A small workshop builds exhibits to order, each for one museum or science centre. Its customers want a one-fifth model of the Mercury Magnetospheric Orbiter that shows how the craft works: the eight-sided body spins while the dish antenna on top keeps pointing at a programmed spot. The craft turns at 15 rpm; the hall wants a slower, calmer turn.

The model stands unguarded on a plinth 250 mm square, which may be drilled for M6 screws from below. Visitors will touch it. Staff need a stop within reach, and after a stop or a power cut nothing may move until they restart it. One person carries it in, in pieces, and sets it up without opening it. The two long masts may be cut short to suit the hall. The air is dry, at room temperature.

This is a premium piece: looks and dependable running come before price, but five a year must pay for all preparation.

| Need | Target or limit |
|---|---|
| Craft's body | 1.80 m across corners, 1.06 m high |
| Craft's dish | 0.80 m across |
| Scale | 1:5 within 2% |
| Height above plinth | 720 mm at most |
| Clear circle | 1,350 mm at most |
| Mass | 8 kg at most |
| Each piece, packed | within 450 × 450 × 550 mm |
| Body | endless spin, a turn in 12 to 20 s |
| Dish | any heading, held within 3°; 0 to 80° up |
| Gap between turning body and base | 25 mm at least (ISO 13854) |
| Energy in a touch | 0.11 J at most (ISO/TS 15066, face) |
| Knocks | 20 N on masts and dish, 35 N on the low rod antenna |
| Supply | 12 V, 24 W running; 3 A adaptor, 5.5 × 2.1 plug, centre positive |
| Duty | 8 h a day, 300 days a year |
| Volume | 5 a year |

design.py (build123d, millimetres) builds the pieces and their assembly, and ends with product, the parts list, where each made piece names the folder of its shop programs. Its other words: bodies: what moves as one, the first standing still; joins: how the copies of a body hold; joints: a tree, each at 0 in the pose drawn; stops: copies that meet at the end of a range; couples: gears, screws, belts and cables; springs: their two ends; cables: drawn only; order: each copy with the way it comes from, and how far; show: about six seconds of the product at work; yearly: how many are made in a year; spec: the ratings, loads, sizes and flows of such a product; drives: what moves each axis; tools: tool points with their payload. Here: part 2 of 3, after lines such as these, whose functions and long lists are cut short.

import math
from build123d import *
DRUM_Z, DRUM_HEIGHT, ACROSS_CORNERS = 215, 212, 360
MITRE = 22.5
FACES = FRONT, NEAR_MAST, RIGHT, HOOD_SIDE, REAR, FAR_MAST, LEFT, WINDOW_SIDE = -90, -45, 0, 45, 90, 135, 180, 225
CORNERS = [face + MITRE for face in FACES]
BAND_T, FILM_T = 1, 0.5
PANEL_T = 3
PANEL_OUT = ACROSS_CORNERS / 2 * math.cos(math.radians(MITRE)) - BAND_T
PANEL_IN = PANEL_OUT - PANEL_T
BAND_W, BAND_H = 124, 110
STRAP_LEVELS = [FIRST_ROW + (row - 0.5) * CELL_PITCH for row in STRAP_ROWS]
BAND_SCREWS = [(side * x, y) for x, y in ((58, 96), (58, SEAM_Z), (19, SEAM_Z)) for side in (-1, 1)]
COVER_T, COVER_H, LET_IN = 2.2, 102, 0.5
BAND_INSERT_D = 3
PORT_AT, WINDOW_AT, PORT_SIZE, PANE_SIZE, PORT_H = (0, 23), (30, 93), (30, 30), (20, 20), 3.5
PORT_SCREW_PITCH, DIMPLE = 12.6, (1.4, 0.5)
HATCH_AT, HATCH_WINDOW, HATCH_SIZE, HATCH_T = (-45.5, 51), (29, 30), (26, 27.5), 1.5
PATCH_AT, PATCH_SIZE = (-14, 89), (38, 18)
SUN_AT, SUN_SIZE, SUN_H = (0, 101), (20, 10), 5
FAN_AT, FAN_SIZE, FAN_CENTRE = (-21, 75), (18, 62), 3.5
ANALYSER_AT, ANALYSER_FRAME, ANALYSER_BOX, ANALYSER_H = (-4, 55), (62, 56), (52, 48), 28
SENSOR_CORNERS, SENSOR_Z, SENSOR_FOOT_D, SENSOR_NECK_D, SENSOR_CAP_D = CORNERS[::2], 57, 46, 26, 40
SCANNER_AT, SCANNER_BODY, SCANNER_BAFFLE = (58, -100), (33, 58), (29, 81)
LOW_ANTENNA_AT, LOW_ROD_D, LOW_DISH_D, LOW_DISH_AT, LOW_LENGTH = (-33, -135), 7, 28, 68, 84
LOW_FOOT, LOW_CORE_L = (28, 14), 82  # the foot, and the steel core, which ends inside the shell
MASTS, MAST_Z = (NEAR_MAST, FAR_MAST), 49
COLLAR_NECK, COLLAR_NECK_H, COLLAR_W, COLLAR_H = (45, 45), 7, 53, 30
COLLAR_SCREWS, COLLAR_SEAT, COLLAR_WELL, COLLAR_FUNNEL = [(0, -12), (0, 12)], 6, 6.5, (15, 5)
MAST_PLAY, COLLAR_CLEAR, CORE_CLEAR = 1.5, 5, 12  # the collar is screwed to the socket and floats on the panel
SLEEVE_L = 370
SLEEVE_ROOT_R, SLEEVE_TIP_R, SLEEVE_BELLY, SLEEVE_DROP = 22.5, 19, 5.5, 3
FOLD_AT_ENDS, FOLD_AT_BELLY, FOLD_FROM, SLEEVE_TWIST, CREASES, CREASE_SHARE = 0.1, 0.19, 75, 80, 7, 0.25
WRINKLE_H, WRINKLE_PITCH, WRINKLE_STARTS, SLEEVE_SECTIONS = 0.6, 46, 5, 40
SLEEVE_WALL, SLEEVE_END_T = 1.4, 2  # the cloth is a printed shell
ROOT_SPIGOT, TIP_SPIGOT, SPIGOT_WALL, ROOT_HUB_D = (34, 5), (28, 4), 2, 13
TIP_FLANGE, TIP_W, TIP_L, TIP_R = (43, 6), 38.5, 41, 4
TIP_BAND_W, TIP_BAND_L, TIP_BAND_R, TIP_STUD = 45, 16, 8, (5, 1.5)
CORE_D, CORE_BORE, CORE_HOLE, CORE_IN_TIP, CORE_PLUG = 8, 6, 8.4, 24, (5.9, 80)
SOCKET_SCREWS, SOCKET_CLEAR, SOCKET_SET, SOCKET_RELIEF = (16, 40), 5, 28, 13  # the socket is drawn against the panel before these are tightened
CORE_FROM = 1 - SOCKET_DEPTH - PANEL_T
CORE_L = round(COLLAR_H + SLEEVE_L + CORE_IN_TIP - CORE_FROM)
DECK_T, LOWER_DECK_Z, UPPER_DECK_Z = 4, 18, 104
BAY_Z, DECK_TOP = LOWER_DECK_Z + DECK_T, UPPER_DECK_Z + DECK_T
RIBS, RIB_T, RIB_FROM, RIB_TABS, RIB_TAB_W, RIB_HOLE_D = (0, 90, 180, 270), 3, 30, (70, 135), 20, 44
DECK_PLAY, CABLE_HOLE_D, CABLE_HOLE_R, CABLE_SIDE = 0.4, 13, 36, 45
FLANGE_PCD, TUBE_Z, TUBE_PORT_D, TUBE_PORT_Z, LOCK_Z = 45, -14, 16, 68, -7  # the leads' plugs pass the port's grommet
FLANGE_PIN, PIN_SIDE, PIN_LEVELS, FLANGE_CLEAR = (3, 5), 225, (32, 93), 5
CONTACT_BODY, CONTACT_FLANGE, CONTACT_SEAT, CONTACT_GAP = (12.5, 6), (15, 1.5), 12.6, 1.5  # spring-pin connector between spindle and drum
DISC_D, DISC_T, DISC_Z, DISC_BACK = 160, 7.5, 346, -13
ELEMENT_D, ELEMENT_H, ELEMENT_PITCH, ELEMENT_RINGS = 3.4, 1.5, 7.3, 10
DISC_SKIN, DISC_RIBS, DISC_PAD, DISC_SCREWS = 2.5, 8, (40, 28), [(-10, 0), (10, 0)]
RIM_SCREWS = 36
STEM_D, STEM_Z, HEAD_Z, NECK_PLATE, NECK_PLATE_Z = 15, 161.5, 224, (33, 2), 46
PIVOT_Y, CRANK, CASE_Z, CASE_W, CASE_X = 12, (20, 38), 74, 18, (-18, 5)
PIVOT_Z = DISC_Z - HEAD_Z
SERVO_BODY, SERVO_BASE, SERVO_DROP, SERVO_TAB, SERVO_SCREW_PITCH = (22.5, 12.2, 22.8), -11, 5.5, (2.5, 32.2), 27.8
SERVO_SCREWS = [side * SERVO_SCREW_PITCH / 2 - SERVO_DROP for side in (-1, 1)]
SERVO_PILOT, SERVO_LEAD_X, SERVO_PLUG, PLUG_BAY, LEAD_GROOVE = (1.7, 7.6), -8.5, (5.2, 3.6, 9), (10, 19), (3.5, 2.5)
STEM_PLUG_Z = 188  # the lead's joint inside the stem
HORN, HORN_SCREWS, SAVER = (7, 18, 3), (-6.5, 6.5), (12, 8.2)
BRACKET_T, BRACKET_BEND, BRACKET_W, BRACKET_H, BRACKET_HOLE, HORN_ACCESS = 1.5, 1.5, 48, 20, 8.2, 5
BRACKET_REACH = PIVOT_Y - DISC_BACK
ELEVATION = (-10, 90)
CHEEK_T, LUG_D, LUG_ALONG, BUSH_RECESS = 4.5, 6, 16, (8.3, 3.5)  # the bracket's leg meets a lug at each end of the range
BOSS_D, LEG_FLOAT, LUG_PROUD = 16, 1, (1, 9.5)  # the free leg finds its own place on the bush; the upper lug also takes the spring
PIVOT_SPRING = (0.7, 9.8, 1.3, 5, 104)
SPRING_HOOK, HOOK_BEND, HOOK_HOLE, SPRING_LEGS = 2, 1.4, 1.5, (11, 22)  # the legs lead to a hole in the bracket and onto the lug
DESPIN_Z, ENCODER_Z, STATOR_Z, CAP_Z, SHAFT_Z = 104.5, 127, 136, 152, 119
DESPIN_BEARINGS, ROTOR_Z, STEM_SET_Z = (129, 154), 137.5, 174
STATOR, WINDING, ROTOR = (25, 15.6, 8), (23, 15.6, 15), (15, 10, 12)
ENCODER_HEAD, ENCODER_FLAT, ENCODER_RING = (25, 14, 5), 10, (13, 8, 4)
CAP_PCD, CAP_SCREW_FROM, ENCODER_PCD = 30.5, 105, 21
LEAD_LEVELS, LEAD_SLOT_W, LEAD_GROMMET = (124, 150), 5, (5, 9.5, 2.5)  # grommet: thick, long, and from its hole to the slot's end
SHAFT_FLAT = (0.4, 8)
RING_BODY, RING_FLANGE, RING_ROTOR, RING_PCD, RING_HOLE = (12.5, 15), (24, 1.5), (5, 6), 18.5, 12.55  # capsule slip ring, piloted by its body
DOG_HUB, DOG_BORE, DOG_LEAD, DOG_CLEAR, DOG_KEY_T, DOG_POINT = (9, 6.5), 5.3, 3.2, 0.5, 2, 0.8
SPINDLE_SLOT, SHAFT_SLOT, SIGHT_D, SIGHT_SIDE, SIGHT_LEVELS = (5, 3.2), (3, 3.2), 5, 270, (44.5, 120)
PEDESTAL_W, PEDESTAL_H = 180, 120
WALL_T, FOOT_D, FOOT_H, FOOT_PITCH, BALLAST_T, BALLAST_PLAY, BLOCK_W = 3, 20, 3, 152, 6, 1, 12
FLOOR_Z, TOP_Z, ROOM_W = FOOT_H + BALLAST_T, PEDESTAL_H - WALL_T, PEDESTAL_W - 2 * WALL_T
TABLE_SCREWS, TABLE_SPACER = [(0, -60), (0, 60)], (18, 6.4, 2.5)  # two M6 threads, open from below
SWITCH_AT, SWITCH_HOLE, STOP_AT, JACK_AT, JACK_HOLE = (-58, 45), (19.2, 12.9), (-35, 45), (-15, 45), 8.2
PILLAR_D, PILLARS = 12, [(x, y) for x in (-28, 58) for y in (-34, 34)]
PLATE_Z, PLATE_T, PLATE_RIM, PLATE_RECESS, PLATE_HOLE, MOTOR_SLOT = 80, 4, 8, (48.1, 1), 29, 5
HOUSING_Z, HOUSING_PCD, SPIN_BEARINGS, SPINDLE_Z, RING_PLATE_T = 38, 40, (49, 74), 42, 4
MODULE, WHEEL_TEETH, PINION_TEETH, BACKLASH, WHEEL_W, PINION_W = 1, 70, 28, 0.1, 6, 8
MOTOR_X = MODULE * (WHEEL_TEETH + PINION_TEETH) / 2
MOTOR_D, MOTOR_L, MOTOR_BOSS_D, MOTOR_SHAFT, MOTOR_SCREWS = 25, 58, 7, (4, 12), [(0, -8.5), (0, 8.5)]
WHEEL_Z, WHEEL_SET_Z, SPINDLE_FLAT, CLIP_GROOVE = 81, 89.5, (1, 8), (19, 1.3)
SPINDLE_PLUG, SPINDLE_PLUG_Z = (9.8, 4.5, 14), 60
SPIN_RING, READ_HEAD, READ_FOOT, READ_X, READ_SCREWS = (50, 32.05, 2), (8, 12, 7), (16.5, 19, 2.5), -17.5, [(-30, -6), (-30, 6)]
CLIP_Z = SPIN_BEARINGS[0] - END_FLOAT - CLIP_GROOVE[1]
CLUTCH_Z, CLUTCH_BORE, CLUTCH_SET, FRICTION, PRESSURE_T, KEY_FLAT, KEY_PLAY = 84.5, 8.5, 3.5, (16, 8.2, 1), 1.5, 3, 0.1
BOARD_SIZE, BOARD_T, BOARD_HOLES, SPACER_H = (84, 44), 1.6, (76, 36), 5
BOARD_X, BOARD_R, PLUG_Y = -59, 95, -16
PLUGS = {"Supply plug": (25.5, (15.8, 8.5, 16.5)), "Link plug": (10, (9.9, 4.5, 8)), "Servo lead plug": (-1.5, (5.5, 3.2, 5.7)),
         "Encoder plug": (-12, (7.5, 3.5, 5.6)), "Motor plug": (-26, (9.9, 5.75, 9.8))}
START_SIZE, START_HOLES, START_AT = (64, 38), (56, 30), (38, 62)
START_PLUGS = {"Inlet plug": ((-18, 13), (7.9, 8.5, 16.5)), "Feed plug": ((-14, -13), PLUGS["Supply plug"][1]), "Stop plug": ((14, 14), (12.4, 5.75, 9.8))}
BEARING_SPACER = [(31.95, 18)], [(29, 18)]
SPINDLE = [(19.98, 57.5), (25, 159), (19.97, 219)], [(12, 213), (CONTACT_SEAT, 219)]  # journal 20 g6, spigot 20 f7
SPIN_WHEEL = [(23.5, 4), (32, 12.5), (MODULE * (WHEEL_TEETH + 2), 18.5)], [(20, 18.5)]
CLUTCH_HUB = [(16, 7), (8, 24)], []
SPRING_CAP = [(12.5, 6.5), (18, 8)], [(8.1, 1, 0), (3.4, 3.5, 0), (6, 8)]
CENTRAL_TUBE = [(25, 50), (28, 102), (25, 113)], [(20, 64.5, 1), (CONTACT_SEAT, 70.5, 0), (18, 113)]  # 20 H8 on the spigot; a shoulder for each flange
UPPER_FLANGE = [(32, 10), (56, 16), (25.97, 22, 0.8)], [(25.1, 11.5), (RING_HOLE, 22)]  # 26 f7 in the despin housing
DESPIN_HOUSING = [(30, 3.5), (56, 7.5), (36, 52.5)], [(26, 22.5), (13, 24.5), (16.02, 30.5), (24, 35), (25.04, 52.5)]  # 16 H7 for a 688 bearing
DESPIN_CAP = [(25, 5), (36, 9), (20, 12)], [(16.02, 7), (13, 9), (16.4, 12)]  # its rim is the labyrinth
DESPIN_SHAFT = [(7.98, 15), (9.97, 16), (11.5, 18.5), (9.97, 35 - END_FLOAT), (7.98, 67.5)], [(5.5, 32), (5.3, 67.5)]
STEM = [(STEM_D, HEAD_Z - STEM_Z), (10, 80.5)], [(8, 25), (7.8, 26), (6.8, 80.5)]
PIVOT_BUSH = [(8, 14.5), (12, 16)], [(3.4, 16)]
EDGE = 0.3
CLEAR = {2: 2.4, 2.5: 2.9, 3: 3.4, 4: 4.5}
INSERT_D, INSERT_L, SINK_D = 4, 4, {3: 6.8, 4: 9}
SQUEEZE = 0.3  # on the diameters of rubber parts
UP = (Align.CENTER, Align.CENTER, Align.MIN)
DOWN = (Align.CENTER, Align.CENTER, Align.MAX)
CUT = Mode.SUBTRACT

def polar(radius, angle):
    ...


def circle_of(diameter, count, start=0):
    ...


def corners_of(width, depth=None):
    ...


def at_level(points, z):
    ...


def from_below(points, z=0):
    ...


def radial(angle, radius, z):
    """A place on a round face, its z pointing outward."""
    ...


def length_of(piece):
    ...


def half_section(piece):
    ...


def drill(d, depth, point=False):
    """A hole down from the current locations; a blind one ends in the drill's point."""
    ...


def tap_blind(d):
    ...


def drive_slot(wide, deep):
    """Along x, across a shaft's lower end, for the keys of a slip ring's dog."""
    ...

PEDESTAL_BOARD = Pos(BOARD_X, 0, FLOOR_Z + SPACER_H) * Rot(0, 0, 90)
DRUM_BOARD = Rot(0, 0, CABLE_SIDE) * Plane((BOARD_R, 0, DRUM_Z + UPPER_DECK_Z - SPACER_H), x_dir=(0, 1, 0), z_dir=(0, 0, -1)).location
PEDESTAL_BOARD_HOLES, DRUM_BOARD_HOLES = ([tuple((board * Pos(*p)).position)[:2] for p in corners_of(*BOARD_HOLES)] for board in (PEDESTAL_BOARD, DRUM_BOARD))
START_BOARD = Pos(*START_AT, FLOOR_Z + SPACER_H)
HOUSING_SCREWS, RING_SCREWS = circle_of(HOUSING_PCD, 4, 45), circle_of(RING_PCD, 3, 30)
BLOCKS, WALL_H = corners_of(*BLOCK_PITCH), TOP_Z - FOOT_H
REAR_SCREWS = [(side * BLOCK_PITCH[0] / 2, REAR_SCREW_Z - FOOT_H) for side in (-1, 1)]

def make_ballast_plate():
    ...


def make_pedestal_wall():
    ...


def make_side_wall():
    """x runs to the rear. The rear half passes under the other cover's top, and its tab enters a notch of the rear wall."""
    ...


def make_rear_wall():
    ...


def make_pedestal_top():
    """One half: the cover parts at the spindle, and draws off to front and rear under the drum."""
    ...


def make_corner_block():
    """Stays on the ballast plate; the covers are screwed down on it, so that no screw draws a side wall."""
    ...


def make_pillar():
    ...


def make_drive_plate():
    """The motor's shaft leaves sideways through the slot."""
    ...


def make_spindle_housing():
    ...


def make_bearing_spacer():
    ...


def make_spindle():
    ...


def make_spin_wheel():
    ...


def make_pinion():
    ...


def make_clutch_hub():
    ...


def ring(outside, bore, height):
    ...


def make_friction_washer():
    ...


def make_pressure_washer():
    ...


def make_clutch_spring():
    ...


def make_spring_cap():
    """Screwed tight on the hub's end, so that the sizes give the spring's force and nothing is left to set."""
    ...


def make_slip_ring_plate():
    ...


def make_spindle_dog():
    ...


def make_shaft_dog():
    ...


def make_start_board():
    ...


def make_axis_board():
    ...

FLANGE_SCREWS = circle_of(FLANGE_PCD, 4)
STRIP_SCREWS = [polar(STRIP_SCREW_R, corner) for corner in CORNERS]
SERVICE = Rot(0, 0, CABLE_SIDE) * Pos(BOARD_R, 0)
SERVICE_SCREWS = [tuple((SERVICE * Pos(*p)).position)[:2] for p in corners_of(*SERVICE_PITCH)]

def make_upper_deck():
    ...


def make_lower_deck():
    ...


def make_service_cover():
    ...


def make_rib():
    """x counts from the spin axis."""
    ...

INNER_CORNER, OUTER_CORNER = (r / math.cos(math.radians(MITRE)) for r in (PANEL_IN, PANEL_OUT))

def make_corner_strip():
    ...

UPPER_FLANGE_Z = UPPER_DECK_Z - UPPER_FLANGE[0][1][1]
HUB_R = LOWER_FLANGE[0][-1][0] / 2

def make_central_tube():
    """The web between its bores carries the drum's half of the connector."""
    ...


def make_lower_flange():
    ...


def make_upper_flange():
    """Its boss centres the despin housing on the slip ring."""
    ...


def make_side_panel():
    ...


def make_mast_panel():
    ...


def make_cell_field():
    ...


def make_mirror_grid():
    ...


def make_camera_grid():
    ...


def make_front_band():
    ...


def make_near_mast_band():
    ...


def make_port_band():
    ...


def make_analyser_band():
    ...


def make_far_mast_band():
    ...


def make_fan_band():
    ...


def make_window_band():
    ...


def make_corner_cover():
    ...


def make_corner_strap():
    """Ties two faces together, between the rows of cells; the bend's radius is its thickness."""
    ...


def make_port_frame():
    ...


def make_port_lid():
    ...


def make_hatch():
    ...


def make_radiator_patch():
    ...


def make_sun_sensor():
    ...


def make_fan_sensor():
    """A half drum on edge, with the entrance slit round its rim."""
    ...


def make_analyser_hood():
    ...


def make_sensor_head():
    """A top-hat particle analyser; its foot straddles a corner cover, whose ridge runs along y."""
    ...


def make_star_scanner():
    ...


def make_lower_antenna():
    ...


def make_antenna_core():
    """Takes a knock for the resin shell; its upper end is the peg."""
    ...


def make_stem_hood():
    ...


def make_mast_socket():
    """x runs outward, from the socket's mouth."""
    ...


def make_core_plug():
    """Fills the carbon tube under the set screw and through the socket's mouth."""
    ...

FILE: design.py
def make_mast_collar():
    """Its funnel leads the core to the socket, which alone carries the mast."""
    (spigot_d, spigot_h), (funnel_d, funnel_h) = ROOT_SPIGOT, COLLAR_FUNNEL
    with BuildPart() as collar:
        with BuildSketch():
            RectangleRounded(*COLLAR_NECK, 6)
        extrude(amount=COLLAR_NECK_H)
        with BuildSketch(Plane.XY.offset(COLLAR_NECK_H)):
            RectangleRounded(COLLAR_W, COLLAR_W, 3)
        extrude(amount=COLLAR_H - COLLAR_NECK_H)
        chamfer(collar.edges().group_by(Axis.Z)[-1], 1)
        with BuildSketch():
            RectangleRounded(COLLAR_NECK[0] - 5, COLLAR_NECK[1] - 5, 4)
            Rectangle(COLLAR_WELL + 4, COLLAR_NECK[1], mode=CUT)
            Circle(funnel_d / 2 + 1, mode=CUT)
        extrude(amount=COLLAR_H - spigot_h - 2.5, mode=CUT)
        with Locations((0, 0, COLLAR_H)):
            drill(spigot_d + MAST_PLAY, spigot_h)
            drill(CORE_D + MAST_PLAY, COLLAR_H)
        with Locations((0, 0, COLLAR_H - spigot_h)):
            Cone((CORE_D + MAST_PLAY) / 2, funnel_d / 2, funnel_h, align=DOWN, mode=CUT)
        with Locations(*at_level(COLLAR_SCREWS, COLLAR_H)):
            CounterBoreHole(CLEAR[3] / 2, COLLAR_WELL / 2, COLLAR_H - COLLAR_SEAT)
    return collar.part


def sleeve_section(z, wall=0):
    """Three long folds, with finer creases that wind across them and short slanting wrinkles."""
    along = z / SLEEVE_L
    swell, twist = math.sin(math.pi * along), SLEEVE_TWIST * along
    radius = SLEEVE_ROOT_R + (SLEEVE_TIP_R - SLEEVE_ROOT_R) * along + SLEEVE_BELLY * swell
    fold = FOLD_AT_ENDS + (FOLD_AT_BELLY - FOLD_AT_ENDS) * swell

    def point(angle):
        wave = math.cos(math.radians(3 * angle)) + CREASE_SHARE * math.cos(math.radians(CREASES * angle - 2 * twist))
        wrinkle = WRINKLE_H * swell * math.sin(2 * math.pi * z / WRINKLE_PITCH + math.radians(WRINKLE_STARTS * angle) + 2 * math.sin(math.radians(2 * angle + 6 * twist)))
        return Vector(*polar(radius * (1 + fold * wave) + wrinkle - wall, angle + FOLD_FROM - twist)) + Vector(0, -SLEEVE_DROP * swell, z)

    sides = []
    for start in (0, 120, 240):
        angles = list(range(start, start + 121, 12))
        tangents = [point(angle + 0.5) - point(angle - 0.5) for angle in (angles[0], angles[-1])]
        sides.append(Edge.make_spline([point(angle) for angle in angles], tangents, parameters=angles, scale=False))
    return Face(Wire(sides))


def make_mast_sleeve():
    """One straight hollow, open at both ends for the powder. Three spokes hold its root on the core, and the cap holds its tip."""
    stations = [k / SLEEVE_SECTIONS for k in range(SLEEVE_SECTIONS + 1)]
    with BuildPart() as sleeve:
        loft([sleeve_section(SLEEVE_L * share) for share in stations])
        Cylinder(ROOT_SPIGOT[0] / 2, ROOT_SPIGOT[1], align=DOWN)
        with Locations((0, 0, SLEEVE_L)):
            Cylinder(TIP_SPIGOT[0] / 2, TIP_SPIGOT[1], align=UP)
        loft([sleeve_section(SLEEVE_END_T + (SLEEVE_L - 2 * SLEEVE_END_T) * share, SLEEVE_WALL) for share in stations], mode=CUT)
        with Locations((0, 0, SLEEVE_L + TIP_SPIGOT[1])):
            drill(TIP_SPIGOT[0] - 2 * SPIGOT_WALL, TIP_SPIGOT[1] + 2 * SLEEVE_END_T)
        with BuildSketch(Plane.XY.offset(-ROOT_SPIGOT[1])):
            Circle(ROOT_SPIGOT[0] / 2 - SPIGOT_WALL)
            with PolarLocations(0, 3):
                Rectangle(ROOT_SPIGOT[0], SPIGOT_WALL, align=(Align.MIN, Align.CENTER), mode=CUT)
            Circle(ROOT_HUB_D / 2, mode=CUT)
            Circle(CORE_HOLE / 2)
        extrude(amount=ROOT_SPIGOT[1] + 2 * SLEEVE_END_T, mode=CUT)
    return sleeve.part


def make_tip_cap():
    (flange_w, flange_h), (spigot_d, spigot_h) = TIP_FLANGE, TIP_SPIGOT
    with BuildPart() as cap:
        with BuildSketch():
            RectangleRounded(flange_w, flange_w, TIP_BAND_R - 1)
        extrude(amount=flange_h)
        with BuildSketch():
            RectangleRounded(TIP_W, TIP_W, TIP_R)
        extrude(amount=TIP_L)
        fillet(cap.edges().group_by(Axis.Z)[-1], TIP_R - 1)
        with BuildSketch():
            Circle(spigot_d / 2 - 1)
            Circle(CORE_D / 2 + 2, mode=CUT)
        extrude(amount=TIP_L - 4, mode=CUT)
        with Locations(*from_below([(0, 0)])):
            drill(spigot_d + LET_IN, spigot_h)
            drill(CORE_HOLE, CORE_IN_TIP + 1)
    return cap.part


def make_tip_band():
    """The widest and fastest point of the sweep: light, and rounded all over."""
    with BuildPart() as band:
        with BuildSketch():
            RectangleRounded(TIP_BAND_W, TIP_BAND_W, TIP_BAND_R)
        extrude(amount=TIP_BAND_L)
        fillet(band.edges().filter_by(Axis.Z, reverse=True), 1.5)
        with Locations(radial(90, TIP_BAND_W / 2, TIP_BAND_L / 2)):
            Cylinder(TIP_STUD[0] / 2, TIP_STUD[1], align=UP)
        fillet(band.edges().group_by(Axis.Y)[-1], TIP_STUD[1] - EDGE)
        with BuildSketch():
            RectangleRounded(TIP_W + LET_IN, TIP_W + LET_IN, TIP_R + LET_IN / 2)
        extrude(amount=TIP_BAND_L, mode=CUT)
    return band.part


# ---------------------------------------------------------------- Despin drive and antenna
CAP_SCREWS, ENCODER_SCREWS = circle_of(CAP_PCD, 3, CAP_SCREW_FROM), circle_of(ENCODER_PCD, 2)
SLOT_ENDS = LEAD_LEVELS[0] + LEAD_GROMMET[2] - DESPIN_Z, LEAD_LEVELS[1] - LEAD_GROMMET[2] - DESPIN_Z


def make_despin_housing():
    """The encoder's lead slides into a slot from below and the stator's into one from above; their plugs stay outside."""
    slot = DESPIN_HOUSING[0][1][0], LEAD_SLOT_W, length_of(DESPIN_HOUSING)
    with BuildPart() as housing:
        revolve(half_section(DESPIN_HOUSING), Axis.Z)
        with Locations(*FLANGE_SCREWS):
            Hole(CLEAR[4] / 2)
        with Locations(*at_level(CAP_SCREWS, length_of(DESPIN_HOUSING))):
            tap_blind(2.5)
        with Locations(*from_below(ENCODER_SCREWS, ENCODER_Z - DESPIN_Z)):
            drill(2, DESPIN_Z + DESPIN_HOUSING[1][2][1] - ENCODER_Z)
        for z, end in zip(SLOT_ENDS, (Align.MAX, Align.MIN)):
            with Locations(Rot(0, 0, CABLE_SIDE) * Pos(0, 0, z)):
                Box(*slot, align=(Align.MIN, Align.CENTER, end), mode=CUT)
        with Locations(radial(SIGHT_SIDE, DESPIN_HOUSING[0][-1][0] / 2, SIGHT_LEVELS[1] - DESPIN_Z)):
            drill(SIGHT_D, DESPIN_HOUSING[0][-1][0] / 2)
    return housing.part


def make_despin_cap():
    with BuildPart() as cap:
        revolve(half_section(DESPIN_CAP), Axis.Z)
        with Locations(*CAP_SCREWS):
            Hole(CLEAR[2.5] / 2)
    return cap.part


def make_despin_shaft():
    rod = DESPIN_SHAFT[0][-1][0]
    with BuildPart() as shaft:
        revolve(half_section(DESPIN_SHAFT), Axis.Z)
        with Locations(radial(90, rod / 2, STEM_SET_Z - SHAFT_Z)):
            Box(SHAFT_FLAT[1], rod, SHAFT_FLAT[0], align=DOWN, mode=CUT)
        drive_slot(*SHAFT_SLOT)
    return shaft.part


def make_stem():
    with BuildPart() as stem:
        revolve(half_section(STEM), Axis.Z)
        with Locations(radial(90, STEM_D / 2, STEM_SET_Z - STEM_Z)):
            drill(3, STEM_D / 2)
    return stem.part


# The lead's way up the head: cranked back behind the disc, then aside to the servo's foot.
NECK = [(0, 0, 0), (0, 0, CRANK[0]), (0, PIVOT_Y, CRANK[1]), (0, PIVOT_Y, CASE_Z)]
POCKET_Z = PIVOT_Z - SERVO_DROP - (SERVO_BODY[2] + LET_IN) / 2
BAY_FLOOR = POCKET_Z - PLUG_BAY[1]
CHANNEL, CHANNEL_D = [*NECK[:3], (0, PIVOT_Y, CASE_Z - 4), (SERVO_LEAD_X, PIVOT_Y, BAY_FLOOR - 2), (SERVO_LEAD_X, PIVOT_Y, BAY_FLOOR)], 6
# The stop lugs, as (y, z) from the elevation axis: each lies against an edge of the bracket's leg.
LUGS = [tuple(Vector(-LUG_ALONG, side * (BRACKET_H + LUG_D) / 2).rotate(Axis.Z, -angle))[:2] for side, angle in zip((-1, 1), ELEVATION)]
BOSS_X = BRACKET_W / 2 - LEG_FLOAT
# The spring leaves its coil on the tangent that touches the upper lug; the hook lies against the upper side of its hole.
COIL_R = PIVOT_SPRING[1] / 2
COIL_END = -math.degrees(math.atan2(LUGS[1][1], LUGS[1][0]) + math.acos((COIL_R + (PIVOT_SPRING[0] + LUG_D) / 2) / math.hypot(*LUGS[1])))
COIL_WRAP = 360 * PIVOT_SPRING[3] + COIL_END + 90
HOOK_ACROSS = COIL_R - (HOOK_HOLE - PIVOT_SPRING[0]) / 2


def circles(centres, d):
    sections = []
    for centre in centres:
        with BuildSketch(Plane(centre)) as section:
            Circle(d / 2)
        sections.append(section.sketch)
    return sections


def on_pivot(out):
    """On the elevation axis, opposite the servo's output, with z outward and y down."""
    return radial(180, out, 0) * Rot(0, 0, -90)


def make_antenna_head():
    """The servo's plug lies in a bay that is open behind; its lead slides in along a groove in the pocket's floor."""
    (back, face), (spigot_d, spigot_end), pivot = CASE_X, STEM[0][-1], Pos(0, PIVOT_Y, PIVOT_Z)
    with BuildPart() as head:
        with BuildSketch(Plane.YZ.offset(back)):
            with Locations((PIVOT_Y, CASE_Z)):
                RectangleRounded(CASE_W, PIVOT_Z - CASE_Z + 13, 3, align=(Align.CENTER, Align.MIN))
        extrude(amount=face - back)
        with BuildSketch(Plane.YZ.offset(back)):
            with Locations((PIVOT_Y, PIVOT_Z)):
                Circle(CASE_W / 2 + 1)
                with Locations(*LUGS):
                    Circle(LUG_D / 2 + 1)
            make_hull()
        extrude(amount=-CHEEK_T)
        for (y, z), proud in zip(LUGS, LUG_PROUD):
            with Locations(pivot * Pos(0, y, z) * on_pivot(-back)):
                Cylinder(LUG_D / 2, back + BRACKET_W / 2 + BRACKET_T + proud, align=UP)
        with Locations(pivot * on_pivot(-back)):
            Cylinder(BOSS_D / 2, back + BOSS_X, align=UP)
        loft(circles(NECK, STEM_D), ruled=True)
        with BuildSketch(Plane((0, PIVOT_Y, NECK_PLATE_Z))):
            RectangleRounded(NECK_PLATE[0], STEM_D + 1, 3)
        extrude(amount=NECK_PLATE[1] / 2, both=True)
        loft(circles(CHANNEL, CHANNEL_D), ruled=True, mode=CUT)
        Cylinder(spigot_d / 2 + 0.2, spigot_end - (HEAD_Z - STEM_Z) + 0.5, align=UP, mode=CUT)
        with Locations((SERVO_BASE - 0.5, PIVOT_Y, PIVOT_Z - SERVO_DROP)):
            Box(*(size + LET_IN for size in SERVO_BODY), align=(Align.MIN, Align.CENTER, Align.CENTER), mode=CUT)
        with Locations((SERVO_LEAD_X, PIVOT_Y - SERVO_PLUG[1] / 2, BAY_FLOOR)):
            Box(PLUG_BAY[0], CASE_W, PLUG_BAY[1], align=(Align.CENTER, Align.MIN, Align.MIN), mode=CUT)
        with Locations((SERVO_LEAD_X, PIVOT_Y + (SERVO_BODY[1] + LET_IN) / 2, POCKET_Z)):
            Box(CASE_W, *LEAD_GROOVE, align=(Align.MIN, Align.MAX, Align.MAX), mode=CUT)
        with Locations(*[Pos(face, PIVOT_Y, PIVOT_Z + z) * Rot(0, 90, 0) for z in SERVO_SCREWS]):
            drill(*SERVO_PILOT)
        with Locations(pivot * on_pivot(BOSS_X)):
            drill(*BUSH_RECESS)
            drill(INSERT_D, BUSH_RECESS[1] + INSERT_L + 1)
    return head.part


def make_disc_bracket():
    """A U whose web lies on the disc's back; the elevation axis runs along x, through its legs."""
    with BuildPart() as bracket:
        with BuildSketch(Plane.XZ) as section:
            Rectangle(BRACKET_W + 2 * BRACKET_T, 2 * BRACKET_REACH, align=(Align.CENTER, Align.MIN))
            fillet(section.vertices().group_by(Axis.Y)[0], BRACKET_BEND + BRACKET_T)
            with Locations((0, BRACKET_T)):
                RectangleRounded(BRACKET_W, 3 * BRACKET_REACH, BRACKET_BEND, align=(Align.CENTER, Align.MIN), mode=CUT)
        extrude(amount=BRACKET_H / 2, both=True)
        with BuildSketch(Plane.YZ):
            with Locations((0, BRACKET_REACH / 2 - BRACKET_H / 2)):
                SlotCenterToCenter(BRACKET_REACH + BRACKET_H, BRACKET_H, rotation=90)
        extrude(amount=BRACKET_W, both=True, mode=Mode.INTERSECT)
        with Locations(*DISC_SCREWS):
            Hole(CLEAR[3] / 2)
        with Locations(radial(180, BRACKET_W / 2 + BRACKET_T, BRACKET_REACH)):
            drill(BRACKET_HOLE, BRACKET_T)
        with Locations(Pos(0, -HOOK_ACROSS) * radial(180, BRACKET_W / 2 + BRACKET_T, BRACKET_REACH - SPRING_LEGS[0])):
            drill(HOOK_HOLE, BRACKET_T)
        with Locations(radial(0, BRACKET_W / 2 + BRACKET_T, BRACKET_REACH)):
            drill(HORN_ACCESS, BRACKET_T)
            with Locations(*[(x, 0) for x in HORN_SCREWS]):
                drill(CLEAR[2], BRACKET_T)
    return bracket.part


def make_pivot_bush():
    """The journal of the bracket's free leg, and the spring's arbor."""
    with BuildPart() as bush:
        revolve(half_section(PIVOT_BUSH), Axis.Z)
    return bush.part


def spring_path():
    """From the hook's tip to the end of the leg on the lug; z counts from the bracket's outer face, and y points down."""
    (_, _, pitch, _, _), (hook_leg, lug_leg) = PIVOT_SPRING, SPRING_LEGS
    with BuildLine() as path:
        Line((-hook_leg, -COIL_R, -SPRING_HOOK), (-hook_leg, -COIL_R, 0))
        TangentArc((-hook_leg, -COIL_R, 0), (HOOK_BEND - hook_leg, -COIL_R, HOOK_BEND), tangent=(0, 0, 1))
        Line((HOOK_BEND - hook_leg, -COIL_R, HOOK_BEND), (0, -COIL_R, HOOK_BEND))
        add(coil := Edge.make_helix(pitch, pitch * COIL_WRAP / 360, COIL_R, (0, 0, HOOK_BEND)).rotate(Axis.Z, -90))
        Line(coil @ 1, coil @ 1 + Vector(*polar(lug_leg, COIL_END + 90)))
    return path.wire()


def make_pivot_spring():
    """It winds tighter as the disc goes down."""
    path = spring_path()
    with BuildPart() as spring:
        with BuildSketch(Plane(path @ 0)):
            Circle(PIVOT_SPRING[0] / 2)
        sweep(path=path, transition=Transition.TRANSFORMED)
    return spring.part


def make_antenna_disc():
    """z runs from the back toward the face."""
    elements = [(0, 0)] + [p for k in range(1, ELEMENT_RINGS + 1) for p in circle_of(2 * k * ELEMENT_PITCH, 8 * k)]
    with BuildPart() as disc:
        Cylinder(DISC_D / 2, DISC_T, align=UP)
        fillet(disc.edges().group_by(Axis.Z)[-1], 1.5)
        with BuildSketch():
            Circle(DISC_D / 2 - DISC_SKIN)
            with PolarLocations(0, DISC_RIBS // 2, angular_range=180):
                Rectangle(DISC_D, DISC_SKIN, mode=CUT)
            RectangleRounded(*DISC_PAD, 4, mode=CUT)
        extrude(amount=DISC_T - DISC_SKIN, mode=CUT)
        with Locations(*from_below(DISC_SCREWS)):
            drill(INSERT_D, INSERT_L + 1.5)
        with Locations(*at_level(elements, DISC_T)):
            Cylinder(ELEMENT_D / 2, ELEMENT_H, align=UP)
        with Locations(*[radial(360 * (k + 0.5) / RIM_SCREWS, DISC_D / 2, DISC_T / 2) for k in range(RIM_SCREWS)]):
            drill(*DIMPLE)
    return disc.part


# ---------------------------------------------------------------- Bought parts
HEADS = {"ISO4762": {2.5: (4.5, 2.5), 3: (5.5, 3), 4: (7, 4)}, "ISO7380": {3: (5.7, 1.65), 4: (7.6, 2.2)}, "ISO7045": {2: (4, 1.6)},
         "TAPPING": {2.2: (4.2, 1.8)}}


def screw(kind, d, length):
    head_d, head_h = HEADS[kind][d]
    with BuildPart() as piece:
        Cylinder(head_d / 2, head_h, align=UP)
        fillet(piece.edges().group_by(Axis.Z)[-1], head_h * (0.1 if kind == "ISO4762" else 0.7))
        Cylinder(d / 2, length, align=DOWN)
        if kind == "TAPPING":
            chamfer(piece.edges().group_by(Axis.Z)[0], 0.4 * d)
        with BuildSketch(Plane.XY.offset(head_h)):
            RegularPolygon(0.35 * d, 6)
        extrude(amount=-head_h / 2, mode=CUT)
    return piece.part


def countersunk_screw(d, length):
    with BuildPart() as piece:
        Cone(d / 2, 1.12 * d, 0.62 * d, align=DOWN)
        Cylinder(d / 2, length, align=DOWN)
    return piece.part


def set_screw(d, length):
    with BuildPart() as piece:
        Cylinder(d / 2, length, align=DOWN)
        chamfer(piece.edges().group_by(Axis.Z)[0], 0.12 * d)
        with BuildSketch():
            RegularPolygon(0.28 * d, 6)
        extrude(amount=-d / 2, mode=CUT)
    return piece.part


def nut(d, flats, height):
    with BuildPart() as piece:
        with BuildSketch():
            RegularPolygon(flats / 2, 6, major_radius=False)
        extrude(amount=height)
        Hole(d / 2)
    return piece.part


def bearing_ring(outside, bore, width, edge=0.2):
    with BuildPart() as piece:
        add(ring(outside, bore, width))
        chamfer(piece.edges().filter_by(GeomType.CIRCLE), edge)
    return piece.part


def heat_set_insert(d, outside, length):
    with BuildPart() as insert:
        Cylinder(outside / 2, length, align=DOWN)
        Hole(d / 2)
    return insert.part


def make_circlip():
    with BuildPart() as clip:
        add(ring(24, CLIP_GROOVE[0], 1.2))
        Box(CLIP_GROOVE[0], 2, 4, align=(Align.MIN, Align.CENTER, Align.CENTER), mode=CUT)
    return clip.part


def grommet(hole, bore, length):
    with BuildPart() as piece:
        Cylinder((hole + SQUEEZE) / 2, length, align=DOWN)
        Cylinder(hole / 2 + 1, 1, align=UP)
        Hole(bore / 2)
    return piece.part


def make_lead_grommet():
    """z runs along the lead, x toward the closed end of the slot."""
    thick, long, end = LEAD_GROMMET
    with BuildPart() as piece:
        with Locations((end, 0)):
            Box(long, LEAD_SLOT_W + SQUEEZE, thick, align=(Align.MAX, Align.CENTER, Align.MIN))
        Hole(1.2)
    return piece.part


def make_foot():
    with BuildPart() as foot:
        Cone(FOOT_D / 2 - 1.6, FOOT_D / 2, FOOT_H, align=DOWN)
    return foot.part


def make_switch():
    with BuildPart() as switch:
        Box(19, 12.7, 11, align=DOWN)
        Box(21, 15, 2, align=UP)
        with BuildSketch(Plane.XZ):
            Polygon((-8.3, 2), (8.3, 2), (8.3, 5), (-8.3, 3), align=None)
        extrude(amount=5, both=True)
        with GridLocations(7, 0, 2, 1):
            Box(0.8, 4.8, 17.1, align=DOWN)
    return switch.part


def make_jack():
    with BuildPart() as jack:
        Cylinder(5, 2, align=UP)
        Cylinder(4, 8, align=DOWN)
        Cylinder(3.25, 13, align=DOWN)
        with Locations((0, 0, 2)):
            drill(5.6, 9)
        with Locations((0, 0, -7)):
            Cylinder(1, 8, align=UP)
    return jack.part


def make_stop_socket():
    with BuildPart() as socket:
        Cylinder(5.5, 2, align=UP)
        Cylinder(4, 9, align=DOWN)
        with Locations((0, 0, 2)):
            Cylinder(4.5, 5, align=UP)
        with PolarLocations(1.2, 4, 45):
            Cylinder(0.5, 13, align=DOWN)
        with Locations((0, 0, 7)):
            drill(7, 1)
    return socket.part


def plug(wide, deep, high):
    """A header with its keyed plug."""
    with BuildPart() as piece:
        Box(wide, deep, 0.7 * high, align=UP)
        Box(wide - 1, deep - 1, high, align=UP)
    return piece.part


def line_plug(size):
    """A keyed plug and socket in a lead."""
    with BuildPart() as piece:
        Box(*size, align=UP)
    return piece.part


def contact(pins=()):
    """One half of the spring-pin connector: the spindle's has a pad and three rings round it, the drum's a pin for each."""
    with BuildPart() as piece:
        Cylinder(CONTACT_BODY[0] / 2, CONTACT_BODY[1], align=DOWN)
        Cylinder(CONTACT_FLANGE[0] / 2, CONTACT_FLANGE[1], align=UP)
        for radius in pins:
            with Locations((radius, 0, CONTACT_FLANGE[1])):
                Cylinder(0.5, CONTACT_GAP, align=UP)
    return piece.part


def make_read_head():
    """x and y count from the spin axis."""
    with BuildPart() as head:
        with Locations((READ_X, 0)):
            for size in (READ_HEAD, READ_FOOT):
                Box(*size, align=(Align.MAX, Align.CENTER, Align.MIN))
        with Locations(*READ_SCREWS):
            Hole(1.1)
    return head.part


def make_spin_motor():
    with BuildPart() as motor:
        Cylinder(MOTOR_D / 2, 23, align=DOWN)
        Cylinder(MOTOR_D / 2 - 0.3, MOTOR_L, align=DOWN)
        Cylinder(MOTOR_BOSS_D / 2 - 0.025, 2.5, align=UP)
        with Locations((0, 0, -MOTOR_L)):
            Box(4, 19, 3, align=DOWN)
        with Locations((0, 0, 2.5)):
            drill(MOTOR_SHAFT[0] + 0.05, 10.5)
        with Locations(*MOTOR_SCREWS):
            drill(3, 6)
    return motor.part


def make_spin_motor_shaft():
    d, length = MOTOR_SHAFT
    with BuildPart() as shaft:
        with Locations((0, 0, length)):
            Cylinder(d / 2 - 0.01, length + 7.9, align=DOWN)
        with Locations((d / 2 - 0.5, 0, length)):
            Box(d, d, 8, align=(Align.MIN, Align.CENTER, Align.MAX), mode=CUT)
    return shaft.part


def make_slip_ring():
    with BuildPart() as capsule:
        Cylinder(RING_BODY[0] / 2, RING_BODY[1], align=DOWN)
        Cylinder(RING_FLANGE[0] / 2, RING_FLANGE[1], align=UP)
        with Locations(*RING_SCREWS):
            Hole(1.1)
        with Locations((0, 0, RING_FLANGE[1])):
            drill(RING_ROTOR[0] + 0.1, 12)
    return capsule.part


def make_slip_ring_rotor():
    with BuildPart() as rotor:
        with Locations((0, 0, RING_FLANGE[1] + RING_ROTOR[1])):
            Cylinder(RING_ROTOR[0] / 2, RING_ROTOR[1] + 11.9, align=DOWN)
    return rotor.part


def make_encoder_head():
    with BuildPart() as head:
        add(ring(*ENCODER_HEAD))
        with Locations(*ENCODER_SCREWS):
            Hole(1.1)
        with Locations(radial(CABLE_SIDE, ENCODER_FLAT, 0)):
            Box(ENCODER_HEAD[0], ENCODER_HEAD[0], ENCODER_FLAT, align=UP, mode=CUT)
    return head.part


def make_stator():
    with BuildPart() as stator:
        add(ring(*WINDING))
        with Locations((0, 0, (WINDING[2] - STATOR[2]) / 2)):
            add(ring(*STATOR))
    return stator.part


def make_servo():
    """x is the output's axis."""
    deep, wide, _ = SERVO_BODY
    with BuildPart() as servo:
        with Locations((SERVO_BASE, 0, -SERVO_DROP)):
            Box(*SERVO_BODY, align=(Align.MIN, Align.CENTER, Align.CENTER))
        with Locations((CASE_X[1], 0, -SERVO_DROP)):
            Box(SERVO_TAB[0], wide, SERVO_TAB[1], align=(Align.MIN, Align.CENTER, Align.CENTER))
        with Locations(radial(0, SERVO_BASE + deep + 4, 0)):
            Cylinder(5.8, 4, align=DOWN)
            drill(4.9, 6)
        with Locations(*[radial(0, CASE_X[1] + SERVO_TAB[0], z) for z in SERVO_SCREWS]):
            drill(CLEAR[2], SERVO_TAB[0])
    return servo.part


def make_servo_horn():
    """A servo saver: a split spring ring in its drum holds the arm centred, and lets it give way to a knock."""
    with BuildPart() as horn:
        with Locations(radial(0, BRACKET_W / 2, 0)):
            Box(*HORN, align=DOWN)
            with Locations((0, 0, -HORN[2])):
                Cylinder(SAVER[0] / 2, SAVER[1] - HORN[2], align=DOWN)
            Cylinder(2.4, SAVER[1] + 6.2, align=DOWN)
            with Locations(*[(0, y) for y in HORN_SCREWS]):
                drill(2, HORN[2])
    return horn.part


# ---------------------------------------------------------------- Places
def on_face(face, place=(0, 0), out=0):
    """On a side panel: x across it, y up, z outward."""
    return Rot(0, 0, face + 90) * Pos(place[0], -PANEL_OUT - out, DRUM_Z + place[1]) * Rot(90, 0, 0)


def on_mast(face, out=0):
    return on_face(face, (0, MAST_Z), out)


def on_corner(corner, radius, z):
    """y points outward through that corner."""
    return Rot(0, 0, corner - 90) * Pos(0, radius, DRUM_Z + z)


def in_drum(z, x=0, y=0):
    return Pos(x, y, DRUM_Z + z)


def standing(points, z):
    return [Pos(x, y, z) for x, y in points]


def on_rear_wall(place, out=0):
    return Pos(place[0], PEDESTAL_W / 2 + out, place[1]) * Rot(-90, 0, 0)


FLIP = Rot(180, 0, 0)
PIVOT = in_drum(DISC_Z, 0, PIVOT_Y)
DISC_PLACE = in_drum(DISC_Z, 0, DISC_BACK) * Rot(90, 0, 0)
PINION_Z = CLUTCH_Z + CLUTCH_HUB[0][0][1] + FRICTION[2]
WASHER_Z = PINION_Z + PINION_W + FRICTION[2]
SPRING_Z, SPRING_CAP_Z = WASHER_Z + PRESSURE_T, CLUTCH_Z + length_of(CLUTCH_HUB) - SPRING_CAP[1][0][1]
BUSH_PLACE, SPRING_PLACE = PIVOT * on_pivot(BOSS_X - BUSH_RECESS[1]), PIVOT * on_pivot(BRACKET_W / 2 + BRACKET_T)
BOARDS = PEDESTAL_BOARD, DRUM_BOARD

PLUG_PLACES = {name: [board * Pos(x, PLUG_Y, BOARD_T) for board in BOARDS] for name, (x, _) in PLUGS.items()}
BOARD_POSTS = [board * Pos(*p) for board, holes in (*((board, BOARD_HOLES) for board in BOARDS), (START_BOARD, START_HOLES)) for p in corners_of(*holes)]
START_PLACES = {name: START_BOARD * Pos(*place, BOARD_T) for name, (place, _) in START_PLUGS.items()}
FRONT_WALL, REAR_WALL = [Rot(0, 0, turn) * Pos(0, -ROOM_W / 2, FOOT_H) * Rot(90, 0, 0) for turn in (0, 180)]
SIDE_WALLS = [Pos(x, 0, FOOT_H) * Plane.YZ.location for x in (-PEDESTAL_W / 2, ROOM_W / 2)]
SPINDLE_TOP, CONTACT_Z, CAPSULE_Z = SPINDLE_Z + length_of(SPINDLE), TUBE_Z + CENTRAL_TUBE[1][0][1], UPPER_FLANGE_Z + length_of(UPPER_FLANGE)
LEAD_SLOTS = [radial(CABLE_SIDE, DESPIN_HOUSING[1][0][0] / 2, DRUM_Z + z) * Rot(0, 0, turn) for z, turn in zip(LEAD_LEVELS, (180, 0))]
SLIP_RINGS = Pos(0, 0, HOUSING_Z), in_drum(CAPSULE_Z)
SPINDLE_DOG, SHAFT_DOG = (place * Pos(0, 0, RING_FLANGE[1] + DOG_CLEAR) for place in SLIP_RINGS)
SOCKETS = [Rot(0, 0, mast) * in_drum(BAY_Z, PANEL_IN) for mast in MASTS]
PLAIN_FACES = [face for face in FACES if face not in MASTS]
PORTS = [(FRONT, PORT_AT), (RIGHT, PORT_AT), (LEFT, PORT_AT), (REAR, PORT_AT), (WINDOW_SIDE, WINDOW_AT)]
HATCH_PLACE = tuple(at - (window - size) / 2 for at, window, size in zip(HATCH_AT, HATCH_WINDOW, HATCH_SIZE))
SERVO_PLUG_Z = BAY_FLOOR + (PLUG_BAY[1] - SERVO_PLUG[2]) / 2
COVER_RIDGE = OUTER_CORNER + COVER_T / math.cos(math.radians(MITRE))

if __name__ == "__main__":
    side_wall, top, block, pillar, foot, board = make_side_wall(), make_pedestal_top(), make_corner_block(), make_pillar(), make_foot(), make_axis_board()
    panel, mast_panel, field, grid, port_band = make_side_panel(), make_mast_panel(), make_cell_field(), make_mirror_grid(), make_port_band()
    rib, strip, cover, strap, sensor = make_rib(), make_corner_strip(), make_corner_cover(), make_corner_strap(), make_sensor_head()
    frame, lid, sun_sensor, friction = make_port_frame(), make_port_lid(), make_sun_sensor(), make_friction_washer()
    socket, collar, sleeve, tip, tip_band = make_mast_socket(), make_mast_collar(), make_mast_sleeve(), make_tip_cap(), make_tip_band()
    core, core_plug, spacer, capsule, capsule_rotor = bearing_ring(CORE_D, CORE_BORE, CORE_L, EDGE), make_core_plug(), ring(6, 3.2, SPACER_H), make_slip_ring(), make_slip_ring_rotor()
    insert, band_insert = heat_set_insert(3, INSERT_D, INSERT_L), heat_set_insert(2, BAND_INSERT_D, PANEL_T)
    spin_outer, spin_inner, despin_outer, despin_inner = bearing_ring(32, 24.3, 7), bearing_ring(23.8, 20, 7), bearing_ring(16, 11, 5), bearing_ring(10.6, 8, 5)
    plugs, servo_plug = {name: plug(*size) for name, (_, size) in (PLUGS | START_PLUGS).items()}, line_plug(SERVO_PLUG)
    lead_grommet, flange_pin = make_lead_grommet(), ring(FLANGE_PIN[0], 1.8, FLANGE_PIN[1])
    table_spacer, panel_nut = ring(*TABLE_SPACER), nut(8, 13, 4)
    m2x4, m2x5, m2x6, m2x10 = (screw("ISO7045", 2, length) for length in (4, 5, 6, 10))
    m3x5, m3x8, m3x10, m3x20 = (screw("ISO7380", 3, length) for length in (5, 8, 10, 20))
    m4x6, m4x10, m4x12, m4x16 = (screw("ISO7380", 4, length) for length in (6, 10, 12, 16))
    m25x10, m3_cap, collar_screw, m4_cap = (screw("ISO4762", *size) for size in ((2.5, 10), (3, 10), (3, 16), (4, 14)))
    m3_sunk, m4_sunk, servo_screw, m4_set = countersunk_screw(3, 8), countersunk_screw(4, 16), screw("TAPPING", 2.2, 9.5), set_screw(4, 6)

    assembly = Compound(children=[
        Pos(0, 0, FOOT_H) * make_ballast_plate(),  # Ballast plate-1
        *[place * foot for place in standing(corners_of(FOOT_PITCH), FOOT_H)],  # Foot
        *[place * table_spacer for place in standing(TABLE_SCREWS, FOOT_H - TABLE_SPACER[2])],  # Table spacer
        FRONT_WALL * make_pedestal_wall(),  # Pedestal wall-1
        *[place * side_wall for place in SIDE_WALLS],  # Side wall
        REAR_WALL * make_rear_wall(),  # Rear wall-1
        *[place * m3x10 for place in standing(BLOCKS, PEDESTAL_H)],  # Cover screw
        *[REAR_WALL * Pos(x, y, WALL_T) * m3x10 for x, y in REAR_SCREWS],  # Cover screw
        *[Rot(0, 0, turn) * Pos(0, 0, TOP_Z) * top for turn in (0, 180)],  # Pedestal top
        *[place * block for place in standing(BLOCKS, FLOOR_Z)],  # Corner block
        *[place * m4_sunk for place in from_below(BLOCKS, FOOT_H)],  # Block screw
        *[place * pillar for place in standing(PILLARS, FLOOR_Z)],  # Pillar
        *[place * m4x16 for place in from_below(PILLARS, FOOT_H)],  # Base screw
        on_rear_wall(SWITCH_AT) * make_switch(),  # Power switch-1
        on_rear_wall(JACK_AT) * make_jack(),  # Supply jack-1
        on_rear_wall(STOP_AT) * make_stop_socket(),  # Stop socket-1
        *[on_rear_wall(place, -WALL_T) * FLIP * panel_nut for place in (JACK_AT, STOP_AT)],  # Jack nut
        *[place * board for place in BOARDS],  # Axis board
        START_BOARD * make_start_board(),  # Start board-1
        *[place * Pos(0, 0, -SPACER_H) * spacer for place in BOARD_POSTS],  # Board spacer
        *[place * Pos(0, 0, BOARD_T) * m3x10 for place in BOARD_POSTS],  # Board screw
        START_PLACES["Inlet plug"] * plugs["Inlet plug"],  # Inlet plug-1
        START_PLACES["Feed plug"] * plugs["Feed plug"],  # Feed plug-1
        START_PLACES["Stop plug"] * plugs["Stop plug"],  # Stop plug-1
        *[place * plugs["Supply plug"] for place in PLUG_PLACES["Supply plug"]],  # Supply plug
        *[place * plugs["Link plug"] for place in PLUG_PLACES["Link plug"]],  # Link plug
        *[place * plugs["Servo lead plug"] for place in PLUG_PLACES["Servo lead plug"]],  # Servo lead plug
        *[place * plugs["Encoder plug"] for place in PLUG_PLACES["Encoder plug"]],  # Encoder plug
        *[place * plugs["Motor plug"] for place in PLUG_PLACES["Motor plug"]],  # Motor plug
        Pos(0, 0, PLATE_Z) * make_drive_plate(),  # Drive plate-1
        *[place * m4x12 for place in standing(PILLARS, PLATE_Z + PLATE_T)],  # Drive plate screw
        Pos(0, 0, HOUSING_Z) * make_spindle_housing(),  # Spindle housing-1
        *[place * m3_cap for place in standing(HOUSING_SCREWS, PLATE_Z + PLATE_T)],  # Housing screw
        *[Pos(0, 0, z) * spin_outer for z in SPIN_BEARINGS],  # Spin bearing outer ring
        *[Pos(0, 0, z) * spin_inner for z in SPIN_BEARINGS],  # Spin bearing inner ring
        Pos(0, 0, SPIN_BEARINGS[1] - length_of(BEARING_SPACER)) * make_bearing_spacer(),  # Bearing spacer-1
        Pos(0, 0, SPINDLE_Z) * make_spindle(),  # Spindle-1
        SPINDLE_DOG * make_spindle_dog(),  # Spindle dog-1
        Pos(0, 0, SPINDLE_PLUG_Z) * line_plug(SPINDLE_PLUG),  # Spindle plug-1
        Pos(0, 0, SPINDLE_TOP) * contact(),  # Spindle contact-1
        Pos(0, 0, CLIP_Z + 0.05) * make_circlip(),  # Circlip-1
        Pos(0, 0, WHEEL_Z) * make_spin_wheel(),  # Spin wheel-1
        radial(90, SPINDLE[0][0][0] / 2 - SPINDLE_FLAT[0] + 6, WHEEL_SET_Z) * m4_set,  # Wheel set screw-1
        Pos(0, 0, WHEEL_Z + length_of(SPIN_WHEEL) - WHEEL_W - SPIN_RING[2]) * bearing_ring(*SPIN_RING),  # Spin encoder ring-1
        Pos(0, 0, PLATE_Z + PLATE_T) * make_read_head(),  # Spin read head-1
        *[place * m2x6 for place in standing(READ_SCREWS, PLATE_Z + PLATE_T + READ_FOOT[2])],  # Read head screw
        Pos(MOTOR_X, 0, PLATE_Z) * make_spin_motor(),  # Spin motor-1
        Pos(MOTOR_X, 0, PLATE_Z) * make_spin_motor_shaft(),  # Spin motor shaft-1
        *[Pos(MOTOR_X + x, y, PLATE_Z + PLATE_T) * m3_sunk for x, y in MOTOR_SCREWS],  # Motor screw
        Pos(MOTOR_X, 0, CLUTCH_Z) * make_clutch_hub(),  # Clutch hub-1
        radial(0, MOTOR_X + MOTOR_SHAFT[0] / 2 - 0.5 + 6, CLUTCH_Z + CLUTCH_SET) * set_screw(3, 6),  # Clutch set screw-1
        *[Pos(MOTOR_X, 0, z) * friction for z in (PINION_Z - FRICTION[2], PINION_Z + PINION_W)],  # Friction washer
        Pos(MOTOR_X, 0, PINION_Z) * Rot(0, 0, 180 / PINION_TEETH) * make_pinion(),  # Pinion-1
        Pos(MOTOR_X, 0, WASHER_Z) * make_pressure_washer(),  # Pressure washer-1
        Pos(MOTOR_X, 0, SPRING_Z) * make_clutch_spring(),  # Clutch spring-1
        Pos(MOTOR_X, 0, SPRING_CAP_Z) * make_spring_cap(),  # Spring cap-1
        Pos(MOTOR_X, 0, SPRING_CAP_Z + SPRING_CAP[1][1][1]) * m3_cap,  # Clutch screw-1
        Pos(0, 0, HOUSING_Z - RING_PLATE_T) * make_slip_ring_plate(),  # Slip ring plate-1
        *[place * m3x10 for place in from_below(HOUSING_SCREWS, HOUSING_Z - RING_PLATE_T)],  # Ring plate screw
        *[place * capsule for place in SLIP_RINGS],  # Slip ring
        *[place * capsule_rotor for place in SLIP_RINGS],  # Slip ring rotor
        *[place * Pos(x, y, RING_FLANGE[1]) * m2x5 for place in SLIP_RINGS for x, y in RING_SCREWS],  # Slip ring screw

        in_drum(TUBE_Z) * make_central_tube(),  # Central tube-1
        in_drum(CONTACT_Z) * FLIP * contact(pins=(0, 2, 4, 6)),  # Drum contact-1
        radial(CABLE_SIDE, CENTRAL_TUBE[0][1][0] / 2, DRUM_Z + TUBE_PORT_Z) * grommet(TUBE_PORT_D, 13, 7),  # Tube grommet-1
        radial(90, CENTRAL_TUBE[0][0][0] / 2, DRUM_Z + LOCK_Z) * m4x6,  # Lock screw-1
        in_drum(BAY_Z) * make_lower_flange(),  # Lower flange-1
        in_drum(UPPER_FLANGE_Z) * make_upper_flange(),  # Upper flange-1
        *[radial(PIN_SIDE, HUB_R - FLANGE_PIN[1], DRUM_Z + z) * flange_pin for z in PIN_LEVELS],  # Flange pin
        in_drum(UPPER_DECK_Z) * make_upper_deck(),  # Upper deck-1
        in_drum(LOWER_DECK_Z) * make_lower_deck(),  # Lower deck-1
        in_drum(LOWER_DECK_Z - DECK_T) * SERVICE * make_service_cover(),  # Service cover-1
        *[place * insert for place in from_below(SERVICE_SCREWS, DRUM_Z + LOWER_DECK_Z)],  # Service insert
        *[place * m3x8 for place in from_below(SERVICE_SCREWS, DRUM_Z + LOWER_DECK_Z - DECK_T)],  # Service screw
        *[place * m4x10 for place in from_below(FLANGE_SCREWS, DRUM_Z + LOWER_DECK_Z)],  # Flange screw
        *[place * m3x8 for place in from_below(STRIP_SCREWS, DRUM_Z + LOWER_DECK_Z)],  # Deck screw
        *[place * insert for place in from_below(STRIP_SCREWS, DRUM_Z + BAY_Z)],  # Strip insert
        *[place * insert for place in from_below(DRUM_BOARD_HOLES, DRUM_Z + UPPER_DECK_Z)],  # Deck insert
        *[Rot(0, 0, turn) * in_drum(BAY_Z, 0, RIB_T / 2) * Rot(90, 0, 0) * rib for turn in RIBS],  # Rib
        *[on_corner(corner, INNER_CORNER, BAY_Z) * strip for corner in CORNERS],  # Corner strip
        *[on_face(face) * panel for face in PLAIN_FACES],  # Side panel
        *[on_face(face) * mast_panel for face in MASTS],  # Mast panel
        *[on_face(face, (0, BAND_H)) * field for face in FACES],  # Cell field
        *[on_face(face, (0, BAND_H), FILM_T) * grid for face in FACES if face != FAR_MAST],  # Mirror grid
        on_face(FAR_MAST, (0, BAND_H), FILM_T) * make_camera_grid(),  # Camera grid-1
        on_face(FRONT) * make_front_band(),  # Front band-1
        on_face(NEAR_MAST) * make_near_mast_band(),  # Near mast band-1
        *[on_face(face) * port_band for face in (RIGHT, REAR)],  # Port band
        on_face(HOOD_SIDE) * make_analyser_band(),  # Analyser band-1
        on_face(FAR_MAST) * make_far_mast_band(),  # Far mast band-1
        on_face(LEFT) * make_fan_band(),  # Fan band-1
        on_face(WINDOW_SIDE) * make_window_band(),  # Window band-1
        *[on_face(face, place) * band_insert for face in FACES for place in BAND_SCREWS],  # Band insert
        *[on_face(face, place, BAND_T) * m2x4 for face in FACES for place in BAND_SCREWS],  # Band screw
        *[on_corner(corner, OUTER_CORNER, 0) * cover for corner in CORNERS],  # Corner cover
        *[on_corner(corner, ACROSS_CORNERS / 2, BAND_H + y) * strap for corner in CORNERS for y in STRAP_LEVELS],  # Corner strap
        *[on_corner(corner, COVER_RIDGE, SENSOR_Z) * Rot(-90, 0, 0) * sensor for corner in SENSOR_CORNERS],  # Sensor head
        *[on_face(*port) * frame for port in PORTS],  # Port frame
        *[on_face(*port) * lid for port in PORTS[:3]],  # Port lid
        *[on_face(*port) * lid for port in PORTS[3:]],  # Port pane
        on_face(FRONT, HATCH_PLACE) * make_hatch(),  # Hatch-1
        on_face(FAR_MAST, PATCH_AT) * make_radiator_patch(),  # Radiator patch-1
        on_face(NEAR_MAST, SUN_AT) * sun_sensor,  # Sun sensor-1
        on_face(HOOD_SIDE, SUN_AT) * sun_sensor,  # Rear sun sensor-1
        on_face(LEFT, FAN_AT) * make_fan_sensor(),  # Fan sensor-1
        on_face(HOOD_SIDE, ANALYSER_AT) * make_analyser_hood(),  # Analyser hood-1
        in_drum(LOWER_DECK_Z, *SCANNER_AT) * make_star_scanner(),  # Star scanner-1
        in_drum(LOWER_DECK_Z, *LOW_ANTENNA_AT) * make_lower_antenna(),  # Lower antenna-1
        in_drum(LOWER_DECK_Z - LOW_CORE_L, *LOW_ANTENNA_AT) * make_antenna_core(),  # Antenna core-1
        in_drum(DECK_TOP) * make_stem_hood(),  # Stem hood-1

        *[place * socket for place in SOCKETS],  # Mast socket
        *[place * Pos(-back, 0, -DECK_T) * FLIP * m4x12 for place in SOCKETS for back in SOCKET_SCREWS],  # Socket screw
        *[place * Pos(-SOCKET_SET, 0, MAST_Z - BAY_Z - CORE_D / 2 - 6) * FLIP * m4_set for place in SOCKETS],  # Mast set screw
        *[on_mast(mast) * collar for mast in MASTS],  # Mast collar
        *[on_mast(mast, COLLAR_SEAT) * Pos(x, y) * collar_screw for mast in MASTS for x, y in COLLAR_SCREWS],  # Collar screw
        *[on_mast(mast, CORE_FROM) * core for mast in MASTS],  # Mast core
        *[on_mast(mast, CORE_FROM) * core_plug for mast in MASTS],  # Core plug
        *[on_mast(mast, COLLAR_H) * sleeve for mast in MASTS],  # Mast sleeve
        *[on_mast(mast, COLLAR_H + SLEEVE_L) * tip for mast in MASTS],  # Tip cap
        *[on_mast(mast, COLLAR_H + SLEEVE_L + TIP_FLANGE[1]) * tip_band for mast in MASTS],  # Tip band

        in_drum(DESPIN_Z) * make_despin_housing(),  # Despin housing-1
        *[in_drum(DESPIN_Z + DESPIN_HOUSING[0][1][1], x, y) * m4_cap for x, y in FLANGE_SCREWS],  # Despin housing screw
        *[place * lead_grommet for place in LEAD_SLOTS],  # Lead grommet
        *[in_drum(z) * despin_outer for z in DESPIN_BEARINGS],  # Despin bearing outer ring
        *[in_drum(z) * despin_inner for z in DESPIN_BEARINGS],  # Despin bearing inner ring
        in_drum(STATOR_Z) * make_stator(),  # Despin stator-1
        in_drum(ROTOR_Z) * ring(*ROTOR),  # Despin rotor-1
        in_drum(ENCODER_Z - ENCODER_HEAD[2]) * make_encoder_head(),  # Encoder head-1
        in_drum(ENCODER_Z - ENCODER_HEAD[2] + 0.5) * ring(*ENCODER_RING),  # Encoder ring-1
        *[place * m2x10 for place in from_below(ENCODER_SCREWS, DRUM_Z + ENCODER_Z - ENCODER_HEAD[2])],  # Encoder screw
        in_drum(SHAFT_Z) * make_despin_shaft(),  # Despin shaft-1
        SHAFT_DOG * make_shaft_dog(),  # Shaft dog-1
        in_drum(CAP_Z) * make_despin_cap(),  # Despin cap-1
        *[in_drum(CAP_Z + DESPIN_CAP[0][1][1], x, y) * m25x10 for x, y in CAP_SCREWS],  # Cap screw
        in_drum(STEM_Z) * make_stem(),  # Stem-1
        radial(90, DESPIN_SHAFT[0][-1][0] / 2 - SHAFT_FLAT[0] + 4, DRUM_Z + STEM_SET_Z) * set_screw(3, 4),  # Stem set screw-1
        in_drum(HEAD_Z) * make_antenna_head(),  # Antenna head-1
        PIVOT * make_servo(),  # Elevation servo-1
        PIVOT * make_servo_horn(),  # Servo horn-1
        *[PIVOT * radial(0, CASE_X[1] + SERVO_TAB[0], z) * servo_screw for z in SERVO_SCREWS],  # Servo screw
        in_drum(HEAD_Z + SERVO_PLUG_Z, SERVO_LEAD_X, PIVOT_Y) * servo_plug,  # Servo plug-1
        in_drum(STEM_PLUG_Z) * servo_plug,  # Servo plug-2
